Hand-over after the customer visit: heavy-duty shaft bearing

The customer builds conveyor drums, crushers and large fans on welded frames. Their shafts bend, and the two housings are never quite in line. They need an open, double-row spherical roller bearing that accepts this. Volume is 20,000 a year.

**What it fits**
- Shaft 90 mm, m6; shoulder at least 104 mm across
- Housing bore 190 mm, H7; shoulder opening at most 176 mm
- Fillets of 2.5 mm on shaft and housing
- Width 64 mm, +0/-0.2 mm; bore and outside to ISO 492, normal class
- Radial clearance before mounting 0.060 to 0.100 mm (group CN)

**Duty**
- 60 kN radial load with up to 5 kN thrust either way, at 500 r/min
- Basic rating life at that duty: at least 20,000 hours
- Static radial rating to ISO 76: at least 600 kN, because crushers jam
- Shaft out of line by up to 2 degrees while running
- Bearing temperature from -10 to 100 °C
- Rolling surfaces at 60 HRC or harder

**Grease and service**
- The housing carries the seals. Its grease nipple opens into the housing bore at the middle of the bearing's width. Fitters can't be asked to line the bearing up with it, and both rows must get grease.
- With the bearing off the shaft, a fitter must be able to bring every roller into view by hand, wash and inspect it, and put things back in line without tools. Nothing may fall out.

**The maker** is a bearing works with grinding, moulding, presswork, machining, hot and cold forming, heat treatment and coating. Outside suppliers offer castings, bar, wire, strip, seals and standard hardware.

The designer's answer:

**What the duty asks of one roller**

The envelope is fixed, so the work is in dividing 50 mm of radial height and 64 mm of width between rings and rollers. One hollow sphere in the outer ring, centred on the bearing's centre, lets shaft, inner ring and both rows tilt together.

Thrust loads one row more than the other. At a contact angle of 12.5 degrees, the worse row takes 60/2 + 5/(2 tan 12.5°) = 41 kN of radial load. With 16 rollers in it, the most loaded one sees about 5 × 41.3/(16 × cos 12.5°) = 13.2 kN.

**Filling the sphere**

I make the sphere 173 mm across. That leaves 8.5 mm of outer ring at mid-width, or 6.5 mm under a 2 mm grease groove. Each row's centre sits 16 mm from the middle, half-way across its half of the bearing, which gives the 12.5 degrees.

I compare two roller sizes. Rollers of 20 mm diameter and 26 mm length would go in 20 to a row with about the same gaps. Their static rating is good, about 730 kN, but the ISO 281 life comes out at about 20,000 hours, with nothing in hand. Rollers of 25 mm, 16 to a row and 26 mm long, give up a little static rating for a longer life:

- Static, ISO 76: 44 × (1 - 25 cos 12.5°/144.5) × 32 × 24.4 × 25 × cos 12.5° = 697 kN.
- Dynamic, ISO 281: 1.15 × 88.7 × (2 × 24.4 × cos 12.5°)^(7/9) × 16^(3/4) × 25^(29/27) = about 523 kN.
- Equivalent load: 60 + 0.45 × 5/tan 12.5° = 70 kN. Life is (523/70)^(10/3) = about 810 million turns, or 27,000 hours.

I take the 25 mm rollers.

Ribs at the faces of the inner ring could guide the rollers. But a rib 3 mm high would be about 122 mm across and would fill the room where each cage closes round the ring at its small end. It would also be one more hard face to grind. The cages have to hold the rollers in any case, so they guide them too, and the inner ring has no ribs.

The barrels have a profile radius of 82.5 mm against 86.5 mm in both raceways. The load then sits in the middle of the roller and fades towards its ends. At the outer raceway the curvatures differ by 1/12.5 - 1/86.5 = 0.0684 per mm across the roller and by 1/82.5 - 1/86.5 = 0.00056 per mm along it, which makes the contact about 20.5 times as long as it is wide. Under 13.2 kN its half-length is (6 × 20.5² × 13,200/(π × 226,000 × 0.069))^(1/3) = about 8.8 mm, an elastic-contact estimate still to be tested. With the shaft 2 degrees out, 9.3 mm of raceway remains between the contact's middle and the raceway's edge, so by this estimate the contact just stays on it. A profile radius of 83.5 mm would give a half-length of 9.9 mm, and the heaviest contact would run about 0.6 mm over the edge. The smaller radius costs about 6% more pressure in the roller's middle.

**Rings**

The outer ring is 100Cr6 and the inner ring 100CrMnSi6-4. Both are forged, turned from both sides, hardened in oil, tempered well above 100 °C so that they hold their size, and ground. Forging suits 20,000 a year and puts little metal into chips. The sphere is an undercut, so it is bored and then ground.

The inner ring carries two concave raceways that rise to a 2 mm land in the middle. Its wall is 13 mm near the faces and 18.7 mm at the crest. That thickness has a price: in our oil quench I would expect only about 59 HRC at the skin of 100Cr6. 100CrMnSi6-4 costs somewhat more but hardens deeper, through walls of about 25 mm in oil.

All mounting corners have a 4 mm radius and clear the 2.5 mm fillets. The inner ring's flat face runs from 98 to 113 mm, so a 104 mm shoulder has 3 mm of seat. The outer ring's runs from 163 to 182 mm, which also leaves 3 mm outside a 176 mm shoulder.

Grease can arrive at any angle, so a groove 8 mm wide and 2 mm deep runs round the outer ring. Three 5 mm holes lead inward from it. In line, the roller tracks begin 6.6 mm from mid-width, so the holes open between them. A tilt of 2 degrees moves a track by 3 mm and still leaves them clear.

**Holding the clearance**

I aim at 0.080 mm. Raceways can be held within 0.009 mm either way on the diameter, and rollers within 0.006. The worst sum is 0.009 + 0.009 + 2 × 0.006 = 0.030 mm, which is more than the 0.020 allowed. So rollers are sorted into 0.002 mm grades, raceways are gauged, and each bearing takes the one grade that brings it within 0.010 mm.

The tightest m6 fit is 0.035 + 0.020 = 0.055 mm. About 90/120 of that reaches the raceway, so at least 0.070 - 0.041 = 0.029 mm remains after mounting, before any heat.

**Cages that guide and also hold**

Under thrust the two rows want different speeds, so each gets its own cage. A machined brass cage would work, but it means cutting 640,000 pockets a year. Drawn and punched sheet suits 40,000 cages better. I use DC01, 2 mm thick, with manganese phosphate to hold oil.

Neighbouring rollers pass within about 3 mm of each other. Bars on the circle of the axes would have to fit in that, less the play. I put the bars 6.5 mm further in, where the barrels curve away, and they can be about 4 mm wide. Their flanks are coined to 40 degrees and touch the barrel in its middle. A roller has 0.3 mm of side play and 0.2 mm of end play.

Bars this deep can't stop a roller falling outwards. Bending them round the barrel would scrape a ground surface at every fitting. Instead, a nib on the cage's middle flange reaches 0.35 mm into a recess in the roller's end. It stands on a spring tongue 14 mm long and 1 mm thick. With the roller pushed against the far end of its pocket, the nib has to give way by 0.25 mm. For a mean width of 3.2 mm that takes 3EI × 0.25/14³ = about 15 N, and the 4 mm root sees 15 × 14/(4 × 1²/6) = about 320 MPa. A closer estimate gives 16 N and 350 MPa. Cold flattening should raise the tongue's yield to about 500 MPa, which first pieces must prove.

Two beads beside each nib lie along the roller's end face. They straighten a skewing roller and limit how far a hanging one can tip.

**Swinging the set out**

Every part of the inner set lies within the sphere's radius, so off the shaft it swings right round by hand. A hanging roller sags out of the sphere by about 0.6 mm, and at worst by about 0.95. Each mouth of the outer ring therefore has a lead-in 1.5 mm long at 15 degrees. I estimate that it takes 0.9 to 1.1 mm.

**Making the small pieces**

Rollers, 640,000 a year, are cropped from 100Cr6 wire and cold-headed with both recesses, then hardened, ground and sorted. The die parts at the largest diameter, and the recess walls slope by 15 degrees.

For the cage, a disc is blanked and drawn to a flanged cone. Windows are punched after drawing, since they would stretch in it. Flanks, beads, tongues and nibs are coined, and the slits round the tongues are punched last. Nothing is bought in finished.

**Order of assembly**

1. Gauge the raceways and pick the roller grade.
2. Put a cage over each end of the inner ring, large flanges facing.
3. Snap in rollers, leaving gaps at two opposite places in each row.
4. Slide the set crosswise into the outer ring, the gaps passing its mouth.
5. Turn the set a quarter turn about its own axis, so that the empty pockets face out, and snap in the last rollers.
6. Swing it into line, check the clearance and oil it.

**Check against the brief**

- Fit: met. 90 +0/-0.020, 190 +0/-0.030, width 63.96 to 64.00 mm; corners and shoulders as above.
- Clearance: met, 0.070 to 0.090 mm after matching.
- Life: met by calculation, 27,000 hours; the basic rating takes no account of tilt, nor of the pressure that the barrels' smaller profile radius adds.
- Static rating: met, 697 kN. In line, the roller track ends almost at the raceway's edge, so a jam with the shaft tilted carries load over that edge. This stays open: the customer has yet to say how hard a shaft may jam while tilted, and if the edge can't bear that, it must be rounded off, since rollers short enough to clear it would rate less than 600 kN.
- 2 degrees out of line: not shown yet, to be tested at full tilt. The set tilts freely, and the heaviest contact should end 9.3 - 8.8 = 0.5 mm inside the raceway's edge, but the chamfer's tolerance can take 0.2 mm of that. If the contact reaches the edge, the barrels need a smaller profile radius.
- -10 to 100 °C: to be tested. How much of the 0.029 mm a hotter inner ring uses up must be worked out first.
- 60 HRC: to be tested. Outer ring and rollers should reach it. So should the inner ring, whose 18.7 mm are well within the 25 mm that its steel hardens through; trial rings and rollers have to show the 60 HRC before release. Rollers are 25 mm thick, and if they miss it they must take the inner ring's steel.
- Grease to both rows from any angle: passage met; spread to be tested.
- Swinging out, nothing lost: to be tested. With every limit at its worst, the lead-in may fall just short, and the tongue's yield is unproven. Should a roller catch, its nib and beads must hold it closer; should a tongue stay bent, it must be made thinner.
- 20,000 a year: the processes suit it; output to be proved.

design.py (build123d, millimetres) builds the pieces and their assembly, and ends with product, the parts list, where each made piece names the folder of its shop programs. Its other words: bodies: what moves as one, the first standing still; joins: how the copies of a body hold; joints: a tree, each at 0 in the pose drawn; couples: gears, screws, belts and cables; order: each copy with the way it comes from, and how far; show: about six seconds of the product at work; stands: false if it is held, hung or bolted down; mounted: what a wall, door or bench holds; planet: wheels on a carrier; part_of: the larger machine; carries: the load of its use; yearly: how many are made in a year; spec: the ratings, loads, sizes and flows of such a product; turn: leaves its place by turning; tolerances: datums, sizes and fits that matter, by piece.

FILE: design.py
from math import acos, cos, degrees, radians, sin, sqrt, tan

from build123d import *


# Standard faces, ISO 15 series 23: the bore takes a 90 shaft, the outside a 190 H7 housing
BORE, OUTSIDE, WIDTH = 90, 190, 64
CORNER_R = 4  # clears the 2.5 fillets of shaft and housing
BORE_BAND, OUTSIDE_BAND, WIDTH_BAND = 0.02, 0.03, 0.04  # all under the nominal size, within ISO 492, normal class

# Rolling geometry: static rating 697 kN by ISO 76
SPHERE_R = 86.5  # also the profile radius of the inner raceways
CONTACT = 12.5  # degrees
CLEARANCE = 0.08  # radial, group CN
WORKING_LOAD, MISALIGNMENT = 60000, 2  # newtons and degrees in service
CATALOGUE_LOAD = 695000
ROLLERS = 16  # in each row
ROLLER_D, ROLLER_L, ROLLER_CORNER = 25, 26, 0.8
CROWN_R = 82.5  # under the raceways' radius, to unload the roller ends and keep the contact on the raceway at full tilt
RECESS_D, RECESS_DEPTH, RECESS_DRAFT = 11, 1.2, 15
# The raceways are gauged, and each bearing takes its rollers from the one grade that gives the clearance within 0.01.
# Both raceways of an inner ring are ground at once, and match within two grades.
RACE_BAND, ROLLER_BAND, GRADE, ROUNDNESS = 0.018, 0.012, 0.002, 0.002  # on the diameter

# Rings
GROOVE_W, GROOVE_DEPTH = 8, 2
OIL_HOLES, OIL_HOLE_D = 3, 5
DIMPLE_D, DIMPLE_AT, DIMPLE_ANGLE = 2.5, 86.5, 18
DIMPLE_DEPTH, DRILL_POINT = 0.3, 118
EDGE = 1.5  # chamfer where a raceway meets a face
LEAD_IN = 15  # degrees, of that chamfer in the outer ring: it lifts a hanging roller into the sphere
CREST_W = 2  # land between the inner raceways

# Cages
SHEET, BEND_R = 2, 1.5
CAGE_GAP = 0.2  # between the two middle flanges
CAGE_H, CAGE_BORE, RIM_D = 31.5, 117, 159
BAR_DROP = 6.5  # from the roller axes in to the bars
WINDOW_L, WINDOW_W, WINDOW_Z, WINDOW_CORNER = 24, 18, 14.9, 1  # as punched
NOTCH_W, NOTCH_TO = 16.4, 70.5  # carries the window on through the bend
END_PLAY, SIDE_PLAY, COIN_BAND = 0.2, 0.3, 0.1  # of a roller in its coined pocket, and the pocket's tolerance
FLANK = 40  # degrees: each bar is coined to a face that the barrel touches in its middle
RAMP, RAMP_DROP = 30, 7.1  # lead-in on the pocket's outer end
# Two beads in the rim lie along a roller's inner end. They guide it, and let a hanging roller tip by 1 degree only.
BEAD_R, BEAD_SPAN, BEAD_FROM = 5, 12, 1
# A nib reaches into that end's recess and keeps the roller in; in service it is clear. It stands on a tongue that cold
# flattening has hardened to a yield of about 500 MPa. A roller going in bends the tongue by 0.25: 16 N, 350 MPa.
NIB_D, NIB_REACH, NIB_PLAY = 2.5, 0.35, 0.35
TONGUE_L, TONGUE_TAPER, TONGUE_SKEW, SLIT = 14, 3, 1.5, 1.5
TONGUE_T, FLAT_L, FLAT_W, RUN_OUT_R = 1, 13, 4.5, 4

SWING, LEAN = 96, 7
OIL_HOLE_TURN, ROW_TURNS = 173, (11, -5.5)

FACE = (WIDTH - WIDTH_BAND / 2) / 2
LIP = FACE - EDGE  # where the raceways end
DIMPLE = Rot(0, 0, DIMPLE_ANGLE) * Pos(DIMPLE_AT, 0, FACE)
SIN, COS = sin(radians(CONTACT)), cos(radians(CONTACT))
ROLLER_AT = SPHERE_R - ROLLER_D / 2 - CLEARANCE / 4  # from the centre, along the contact line
RACE_AT = 2 * ROLLER_AT  # centre of an inner raceway's arc, on the same line
ROLLER_SEAT = Rot(0, -CONTACT, 0) * Pos(ROLLER_AT, 0, 0)
POCKETS = [Rot(0, 0, k * 360 / ROLLERS) for k in range(ROLLERS)]
POCKET_END = (ROLLER_L + END_PLAY) / 2
BACK, FRONT = CAGE_GAP / 2, CAGE_GAP / 2 + SHEET  # faces of the middle flange
NIB_FOOT = (ROLLER_SEAT * Pos(NIB_PLAY - RECESS_D / 2, 0, NIB_REACH - ROLLER_L / 2)).position
TONGUE = Pos(NIB_FOOT.X + NIB_D / 2, 0) * Rot(0, 0, -90 - TONGUE_SKEW)  # at the nib, with x toward the root


def sphere_r(z):
    return sqrt(SPHERE_R**2 - z**2)


def race_r(z):
    return RACE_AT * COS - sqrt(SPHERE_R**2 - (abs(z) - RACE_AT * SIN) ** 2)


def barrel_r(z):
    return ROLLER_D / 2 - CROWN_R + sqrt(CROWN_R**2 - z**2)


def cone(z, drop):
    """The point at height z on a cone that lies drop inside the roller axes."""
    return (ROLLER_AT - drop - z * SIN) / COS, z


def make_outer_ring():
    with BuildPart() as ring:
        with BuildSketch(Plane.XZ) as section:
            with BuildLine():
                Polyline((sphere_r(LIP), LIP), (sphere_r(LIP) + EDGE * tan(radians(LEAD_IN)), FACE), (OUTSIDE / 2, FACE), (OUTSIDE / 2, 0))
                mirror(about=Plane.XZ)
                ThreePointArc((sphere_r(LIP), LIP), (SPHERE_R, 0), (sphere_r(LIP), -LIP))
            make_face()
            fillet([v for v in section.vertices().group_by(Axis.X)[-1] if abs(v.Y) > LIP], CORNER_R)
            with Locations((OUTSIDE / 2, 0)):
                SlotOverall(GROOVE_W, 2 * GROOVE_DEPTH, rotation=90, mode=Mode.SUBTRACT)
        revolve(axis=Axis.Z)
        with PolarLocations(SPHERE_R, OIL_HOLES):
            Cylinder(OIL_HOLE_D / 2, OUTSIDE - 2 * SPHERE_R, rotation=(0, 90, 0), mode=Mode.SUBTRACT)
        with Locations(DIMPLE):
            Hole(DIMPLE_D / 2, DIMPLE_DEPTH)
        with Locations(DIMPLE * Pos(0, 0, -DIMPLE_DEPTH)):
            point = DIMPLE_D / 2 / tan(radians(DRILL_POINT / 2))
            Cone(0, DIMPLE_D / 2, point, align=(Align.CENTER, Align.CENTER, Align.MAX), mode=Mode.SUBTRACT)
    return ring.part


def make_inner_ring():
    land = CREST_W / 2
    with BuildPart() as ring:
        with BuildSketch(Plane.XZ) as section:
            with BuildLine():
                Polyline((race_r(land), land), (race_r(land), 0), (BORE / 2, 0), (BORE / 2, FACE), (race_r(LIP) - EDGE, FACE), (race_r(LIP), LIP))
                RadiusArc((race_r(land), land), (race_r(LIP), LIP), SPHERE_R)
            make_face()
            fillet(section.vertices().sort_by_distance((BORE / 2, FACE))[0], CORNER_R)
            mirror(about=Plane.XZ)
        revolve(axis=Axis.Z)
    return ring.part


def roller_section(stock=0):
    """Half section of a roller, with stock on its barrel and ends."""
    end, floor = ROLLER_L / 2 + stock, ROLLER_L / 2 - RECESS_DEPTH
    floor_r, end_r = RECESS_D / 2 - RECESS_DEPTH * tan(radians(RECESS_DRAFT)), barrel_r(end) + stock
    with BuildSketch() as section:
        with BuildLine():
            Polyline((0, 0), (0, floor), (floor_r, floor), (RECESS_D / 2, end), (end_r, end))
            mirror(about=Plane.XZ)
            ThreePointArc((end_r, end), (ROLLER_D / 2 + stock, 0), (end_r, -end))
        make_face()
        fillet(section.vertices().group_by(Axis.X)[-1], ROLLER_CORNER + 3 * stock)
    return section.sketch


def make_roller():
    with BuildPart() as roller:
        with BuildSketch(Plane.XZ):
            add(roller_section())
        revolve(axis=Axis.Z)
    return roller.part


def cage_cup(bore=CAGE_BORE, rim=RIM_D):
    """The drawn cone with both flanges."""
    with BuildPart() as cup:
        with BuildSketch(Plane.XZ) as section:
            outside = [(rim / 2, FRONT), cone(FRONT, BAR_DROP), cone(CAGE_H, BAR_DROP), (bore / 2, CAGE_H)]
            inside = [(bore / 2, CAGE_H - SHEET), cone(CAGE_H - SHEET, BAR_DROP + SHEET), cone(BACK, BAR_DROP + SHEET), (rim / 2, BACK)]
            Polygon(*outside, *inside, align=None)
            for bend, radius in zip(outside[1:3] + inside[1:3], (BEND_R, BEND_R + SHEET) * 2):
                fillet(section.vertices().sort_by_distance(bend)[0], radius)
        revolve(axis=Axis.Z)
    return cup.part


def window_outline():
    """A window as punched through the wall, with y along the bearing's axis."""
    with BuildSketch() as window:
        with Locations((0, WINDOW_Z)):
            RectangleRounded(WINDOW_W, WINDOW_L, WINDOW_CORNER)
    return window.sketch


def notch_outline():
    """What is punched out of the flange at a window: a notch, and a slit round the tongue."""
    with BuildSketch() as tongue:
        with BuildLine():
            tip = CenterArc((0, 0), NIB_D / 2, 90 + TONGUE_TAPER, 180 - 2 * TONGUE_TAPER)
            sides = PolarLine(tip @ 0, TONGUE_L, TONGUE_TAPER), PolarLine(tip @ 1, TONGUE_L, -TONGUE_TAPER)
            Line(sides[0] @ 1, sides[1] @ 1)
        make_face()
    with BuildSketch() as notch:
        with Locations((NOTCH_TO, 0)):
            RectangleRounded(3 * SHEET, NOTCH_W, BEND_R, align=(Align.MAX, Align.CENTER))
        with Locations(TONGUE):
            Circle(NIB_D / 2 + SLIT)
        with Locations([TONGUE * Rot(0, 0, side * TONGUE_TAPER) * Pos(TONGUE_L / 2, side * (NIB_D + SLIT) / 2) for side in (1, -1)]):
            SlotCenterToCenter(TONGUE_L, SLIT)
        add(TONGUE * tongue.sketch, mode=Mode.SUBTRACT)
    return notch.sketch


def pocket_coin():
    """The room that is coined round a roller: two flanks that follow its barrel, ends square to it, and the lead-in."""
    with BuildSketch() as barrel:
        Rectangle(2 * ROLLER_D, 2 * POCKET_END)
        for side in (1, -1):
            with Locations((side * (SPHERE_R - (ROLLER_D + SIDE_PLAY * cos(radians(FLANK))) / 2), 0)):
                Circle(SPHERE_R, mode=Mode.INTERSECT)
        fillet([v for v in barrel.vertices() if abs(v.Y) > 1], ROLLER_CORNER)
    with BuildPart() as coin:
        for side, mode in ((1, Mode.ADD), (-1, Mode.INTERSECT)):
            with BuildSketch(Plane.YZ.rotated((0, 0, side * FLANK))):
                add(barrel.sketch)
            extrude(amount=ROLLER_D, both=True, mode=mode)
        with Locations(Pos(-RAMP_DROP, 0, POCKET_END) * Rot(0, -RAMP, 0)):
            Box(SHEET, WINDOW_W, SHEET, align=(Align.MIN, Align.CENTER, Align.MAX))
    return ROLLER_SEAT * coin.part


def beads(radius):
    """The front or the back of a pocket's two beads."""
    with BuildPart() as bead:
        with BuildSketch():
            with Locations((BEAD_FROM + BEAD_R, 0)):
                SlotCenterToCenter(2 * BEAD_R, 2 * radius)
            split(bisect_by=Plane.XZ)
        revolve(axis=Axis.X)
    return [ROLLER_SEAT * Pos(0, side * BEAD_SPAN / 2, -POCKET_END - BEAD_R) * bead.part for side in (1, -1)]


def tongue_coins():
    """What flattens the tongue from both faces, and runs out in a radius at its root."""
    with BuildPart() as coins:
        with BuildSketch(Plane.XZ):
            with Locations((FLAT_L, BACK + SHEET / 2)), GridLocations(0, TONGUE_T + 2 * RUN_OUT_R, 1, 2):
                Circle(RUN_OUT_R)
                Rectangle(FLAT_L + SLIT, 2 * RUN_OUT_R, align=(Align.MAX, Align.CENTER))
        extrude(amount=FLAT_W / 2, both=True)
    return TONGUE * coins.part


def coined_cage(rim=RIM_D):
    """The cage before its flange is notched."""
    with BuildPart() as cage:
        add(cage_cup(rim=rim))
        with Locations(POCKETS):
            add(beads(BEAD_R))
            add(beads(BEAD_R - SHEET), mode=Mode.SUBTRACT)
        with Locations((0, 0, BACK)):
            Cylinder(rim / 2, WIDTH, align=(Align.CENTER, Align.CENTER, Align.MIN), mode=Mode.INTERSECT)
        with BuildSketch(*[pocket * Plane.YZ.location for pocket in POCKETS]):
            add(window_outline())
        extrude(amount=NOTCH_TO, mode=Mode.SUBTRACT)
        with Locations(POCKETS):
            add(pocket_coin(), mode=Mode.SUBTRACT)
            add(tongue_coins(), mode=Mode.SUBTRACT)
        with BuildSketch(Plane.XY.offset(NIB_FOOT.Z)):
            with Locations([pocket * TONGUE for pocket in POCKETS]):
                Circle(NIB_D / 2)
        extrude(amount=BACK + (SHEET + TONGUE_T) / 2 - NIB_FOOT.Z)
    return cage.part


def make_cage():
    with BuildPart() as cage:
        add(coined_cage())
        with BuildSketch(*POCKETS):
            add(notch_outline())
        extrude(amount=CAGE_H, mode=Mode.SUBTRACT)
    return cage.part


CENTRE = Pos(0, 0, OUTSIDE / 2)
OUTER = CENTRE * Rot(90, 0, 0) * Rot(0, 0, OIL_HOLE_TURN)
INNER = CENTRE * Rot(0, 0, -SWING) * Rot(90 + LEAN, 0, 0)
ROWS = [INNER * Rot(180 * row, 0, 0) * Rot(0, 0, turn) for row, turn in enumerate(ROW_TURNS)]
SEATS = [row * pocket * ROLLER_SEAT for row in ROWS for pocket in POCKETS]

if __name__ == "__main__":
    cage, roller = make_cage(), make_roller()
    assembly = Compound(children=[
        OUTER * make_outer_ring(),  # Outer ring-1
        INNER * make_inner_ring(),  # Inner ring-1
        *[row * cage for row in ROWS],  # Cage
        *[seat * roller for seat in SEATS],  # Roller
    ])


def way(place, *direction):
    return list((place * Pos(*direction)).position - place.position)


AXIS = way(INNER, 0, 0, 1)
IN_LINE = degrees(acos(AXIS[1]))  # the swing that brings the faces of both rings flush
ROLLER_NAMES = [f"Roller-{n + 1}" for n in range(len(SEATS))]
CAGE_SPEED = (1 - ROLLER_D / (2 * ROLLER_AT)) / 2  # of the shaft's
ROLLER_SPEED = CAGE_SPEED * SPHERE_R * COS / (ROLLER_D / 2)  # about its own axis, in the cage
# The pockets that face out of the outer ring are filled last
LAST = [n for n, seat in enumerate(SEATS) if abs(way(seat, 1, 0, 0)[1]) > 0.8]


def snap_in(n):
    """A roller is pushed straight into its pocket; its end bends the tongue aside until the nib drops into the recess."""
    return {"put": [ROLLER_NAMES[n]], "from": way(SEATS[n], 1, 0, 0), "travel": ROLLER_D}


def rolling(point, band):
    """The limits of a ground and honed rolling surface, on its diameter at that point."""
    return {"at": point, "size": [-band / 2, band / 2], "roundness": ROUNDNESS, "ra": 0.1}


def in_pocket(*point):
    return (ROLLER_SEAT * Pos(*point)).position


product = {
    "name": "Spherical roller bearing 22318",
    "yearly": 20000,
    "pieces": {
        "Outer ring": {"folder": "outer_ring", "material": "bearing steel 100Cr6", "finish": "polished steel"},
        "Inner ring": {"folder": "inner_ring", "material": "bearing steel 100CrMnSi6-4", "finish": "polished steel"},
        "Roller": {"folder": "roller", "material": "bearing steel 100Cr6", "finish": "polished steel"},
        # Dark from manganese phosphate, which holds oil
        "Cage": {"folder": "cage", "material": "steel DC01", "finish": "blackened steel"},
    },
    "bodies": {"outer ring": ["Outer ring-1"], "inner ring": ["Inner ring-1"], "cage 1": ["Cage-1"], "cage 2": ["Cage-2"],
               **{name.lower(): [name] for name in ROLLER_NAMES}},
    # The snap only keeps a roller from dropping out: it turns freely, and its load passes the cage by
    "joins": [[name, f"Cage-{n // ROLLERS + 1}", "snap"] for n, name in enumerate(ROLLER_NAMES)],
    # The ball is the rollers in their sphere; a cage rides on its rollers, clear of the inner ring
    "joints": [
        {"name": "shaft", "type": "ball", "on": "outer ring", "moves": "inner ring", "at": CENTRE.position, "axis": AXIS,
         "range": [-180, 180]},  # no stop in any direction
        *[{"name": f"cage {row + 1}", "type": "hinge", "on": "inner ring", "moves": f"cage {row + 1}", "at": CENTRE.position, "axis": AXIS}
          for row in range(2)],
        *[{"name": name.lower(), "type": "hinge", "on": f"cage {n // ROLLERS + 1}", "moves": name.lower(), "at": SEATS[n].position,
           "axis": way(SEATS[n], 0, 0, (1, -1)[n // ROLLERS])} for n, name in enumerate(ROLLER_NAMES)],
    ],
    # Rolling at these ratios needs the rings in line and under load
    "couples": [
        *[{"follows": f"cage {row + 1}", "drive": "shaft.turn", "ratio": CAGE_SPEED - 1, "friction": True, "planet": True,
           "between": [ROLLER_NAMES[row * ROLLERS], "Inner ring-1"]} for row in range(2)],
        *[{"follows": name.lower(), "drive": "shaft.turn", "ratio": -ROLLER_SPEED, "friction": True, "planet": True,
           "between": [name, "Inner ring-1"]} for name in ROLLER_NAMES],
    ],
    "order": [
        {"put": ["Outer ring-1"]},
        {"group": "inner set", "steps": [
            {"put": ["Inner ring-1"]},
            *[{"put": [f"Cage-{row + 1}"], "from": way(place, 0, 0, 1), "travel": WIDTH} for row, place in enumerate(ROWS)],
            *[snap_in(n) for n in range(len(SEATS)) if n not in LAST]]},
        {"put": ["@inner set"], "turn": {"at": CENTRE.position, "axis": AXIS, "angle": 90}, "from": [0, -1, 0], "travel": 2 * WIDTH},
        *[snap_in(n) for n in LAST],
    ],
    "show": [{"move": {"shaft.tilt": IN_LINE}, "seconds": 1.5},
             {"move": {"shaft.turn": 360}, "seconds": 2, "steady": True},
             {"move": {"shaft.turn": 540, "shaft.tilt": IN_LINE + MISALIGNMENT}, "seconds": 1, "steady": True},
             {"move": {"shaft.turn": 720, "shaft.tilt": IN_LINE - MISALIGNMENT}, "seconds": 1, "steady": True},
             {"move": {"shaft.tilt": 0}, "seconds": 1.5}],
    "part_of": "shaft and bearing housing of a heavy machine",
    "stands": False,
    "mounted": ["Outer ring-1"],
    "carries": [{"on": ["Inner ring-1"], "newtons": WORKING_LOAD, "at": CENTRE.position}],
    "spec": {"size": [OUTSIDE, None, OUTSIDE], "grams": 8400, "rpm": 3600, "celsius": [-20, 120],
             "clearance": [CLEARANCE - 0.02, CLEARANCE + 0.02], "roller_grade": GRADE,
             "loads": [{"on": "Inner ring-1", "newtons": CATALOGUE_LOAD, "way": [0, 0, -1], "at": CENTRE.position}]},
    "tolerances": {
        "Outer ring": {"general": "ISO 2768-mK", "datums": [[0, DIMPLE_AT, -FACE], [0, OUTSIDE / 2, FACE / 2]],
                       "features": [{"at": [0, OUTSIDE / 2, FACE / 2], "size": [-OUTSIDE_BAND, 0], "ra": 0.4},
                                    {"at": [0, DIMPLE_AT, FACE], "place": WIDTH_BAND / 2}],
                       "profiles": [rolling([0, sphere_r(FACE / 2), FACE / 2], RACE_BAND)]},
        "Inner ring": {"general": "ISO 2768-mK", "datums": [[0, BORE / 2 + 2 * CORNER_R, -FACE], [0, BORE / 2, 0]],
                       "features": [{"at": [0, BORE / 2, 0], "size": [-BORE_BAND, 0], "ra": 0.4},
                                    {"at": [0, BORE / 2 + 2 * CORNER_R, FACE], "place": WIDTH_BAND / 2}],
                       "profiles": [rolling([0, race_r(z), z], RACE_BAND) for z in (FACE / 2, -FACE / 2)]},
        "Roller": {"general": "ISO 2768-fH", "datums": [[0, ROLLER_D / 3, -ROLLER_L / 2]],
                   "features": [{"at": [0, ROLLER_D / 3, ROLLER_L / 2], "place": 0.01, "ra": 0.2}],
                   "profiles": [{**rolling([0, ROLLER_D / 2, 0], ROLLER_BAND), "spread_in_a_bearing": GRADE}]},
        # One die sizes all of a pocket: its nib and beads are gauged from its outer end
        "Cage": {"general": "ISO 2768-fH", "datums": [in_pocket(-BAR_DROP - SHEET * 0.75, 0, POCKET_END)],
                 "features": [{"at": [TONGUE.position.X, 0, NIB_FOOT.Z], "place": COIN_BAND / 2},
                              *[{"at": in_pocket(BEAD_FROM + 2, side * BEAD_SPAN / 2, -POCKET_END), "position": COIN_BAND} for side in (1, -1)]]},
    },
}
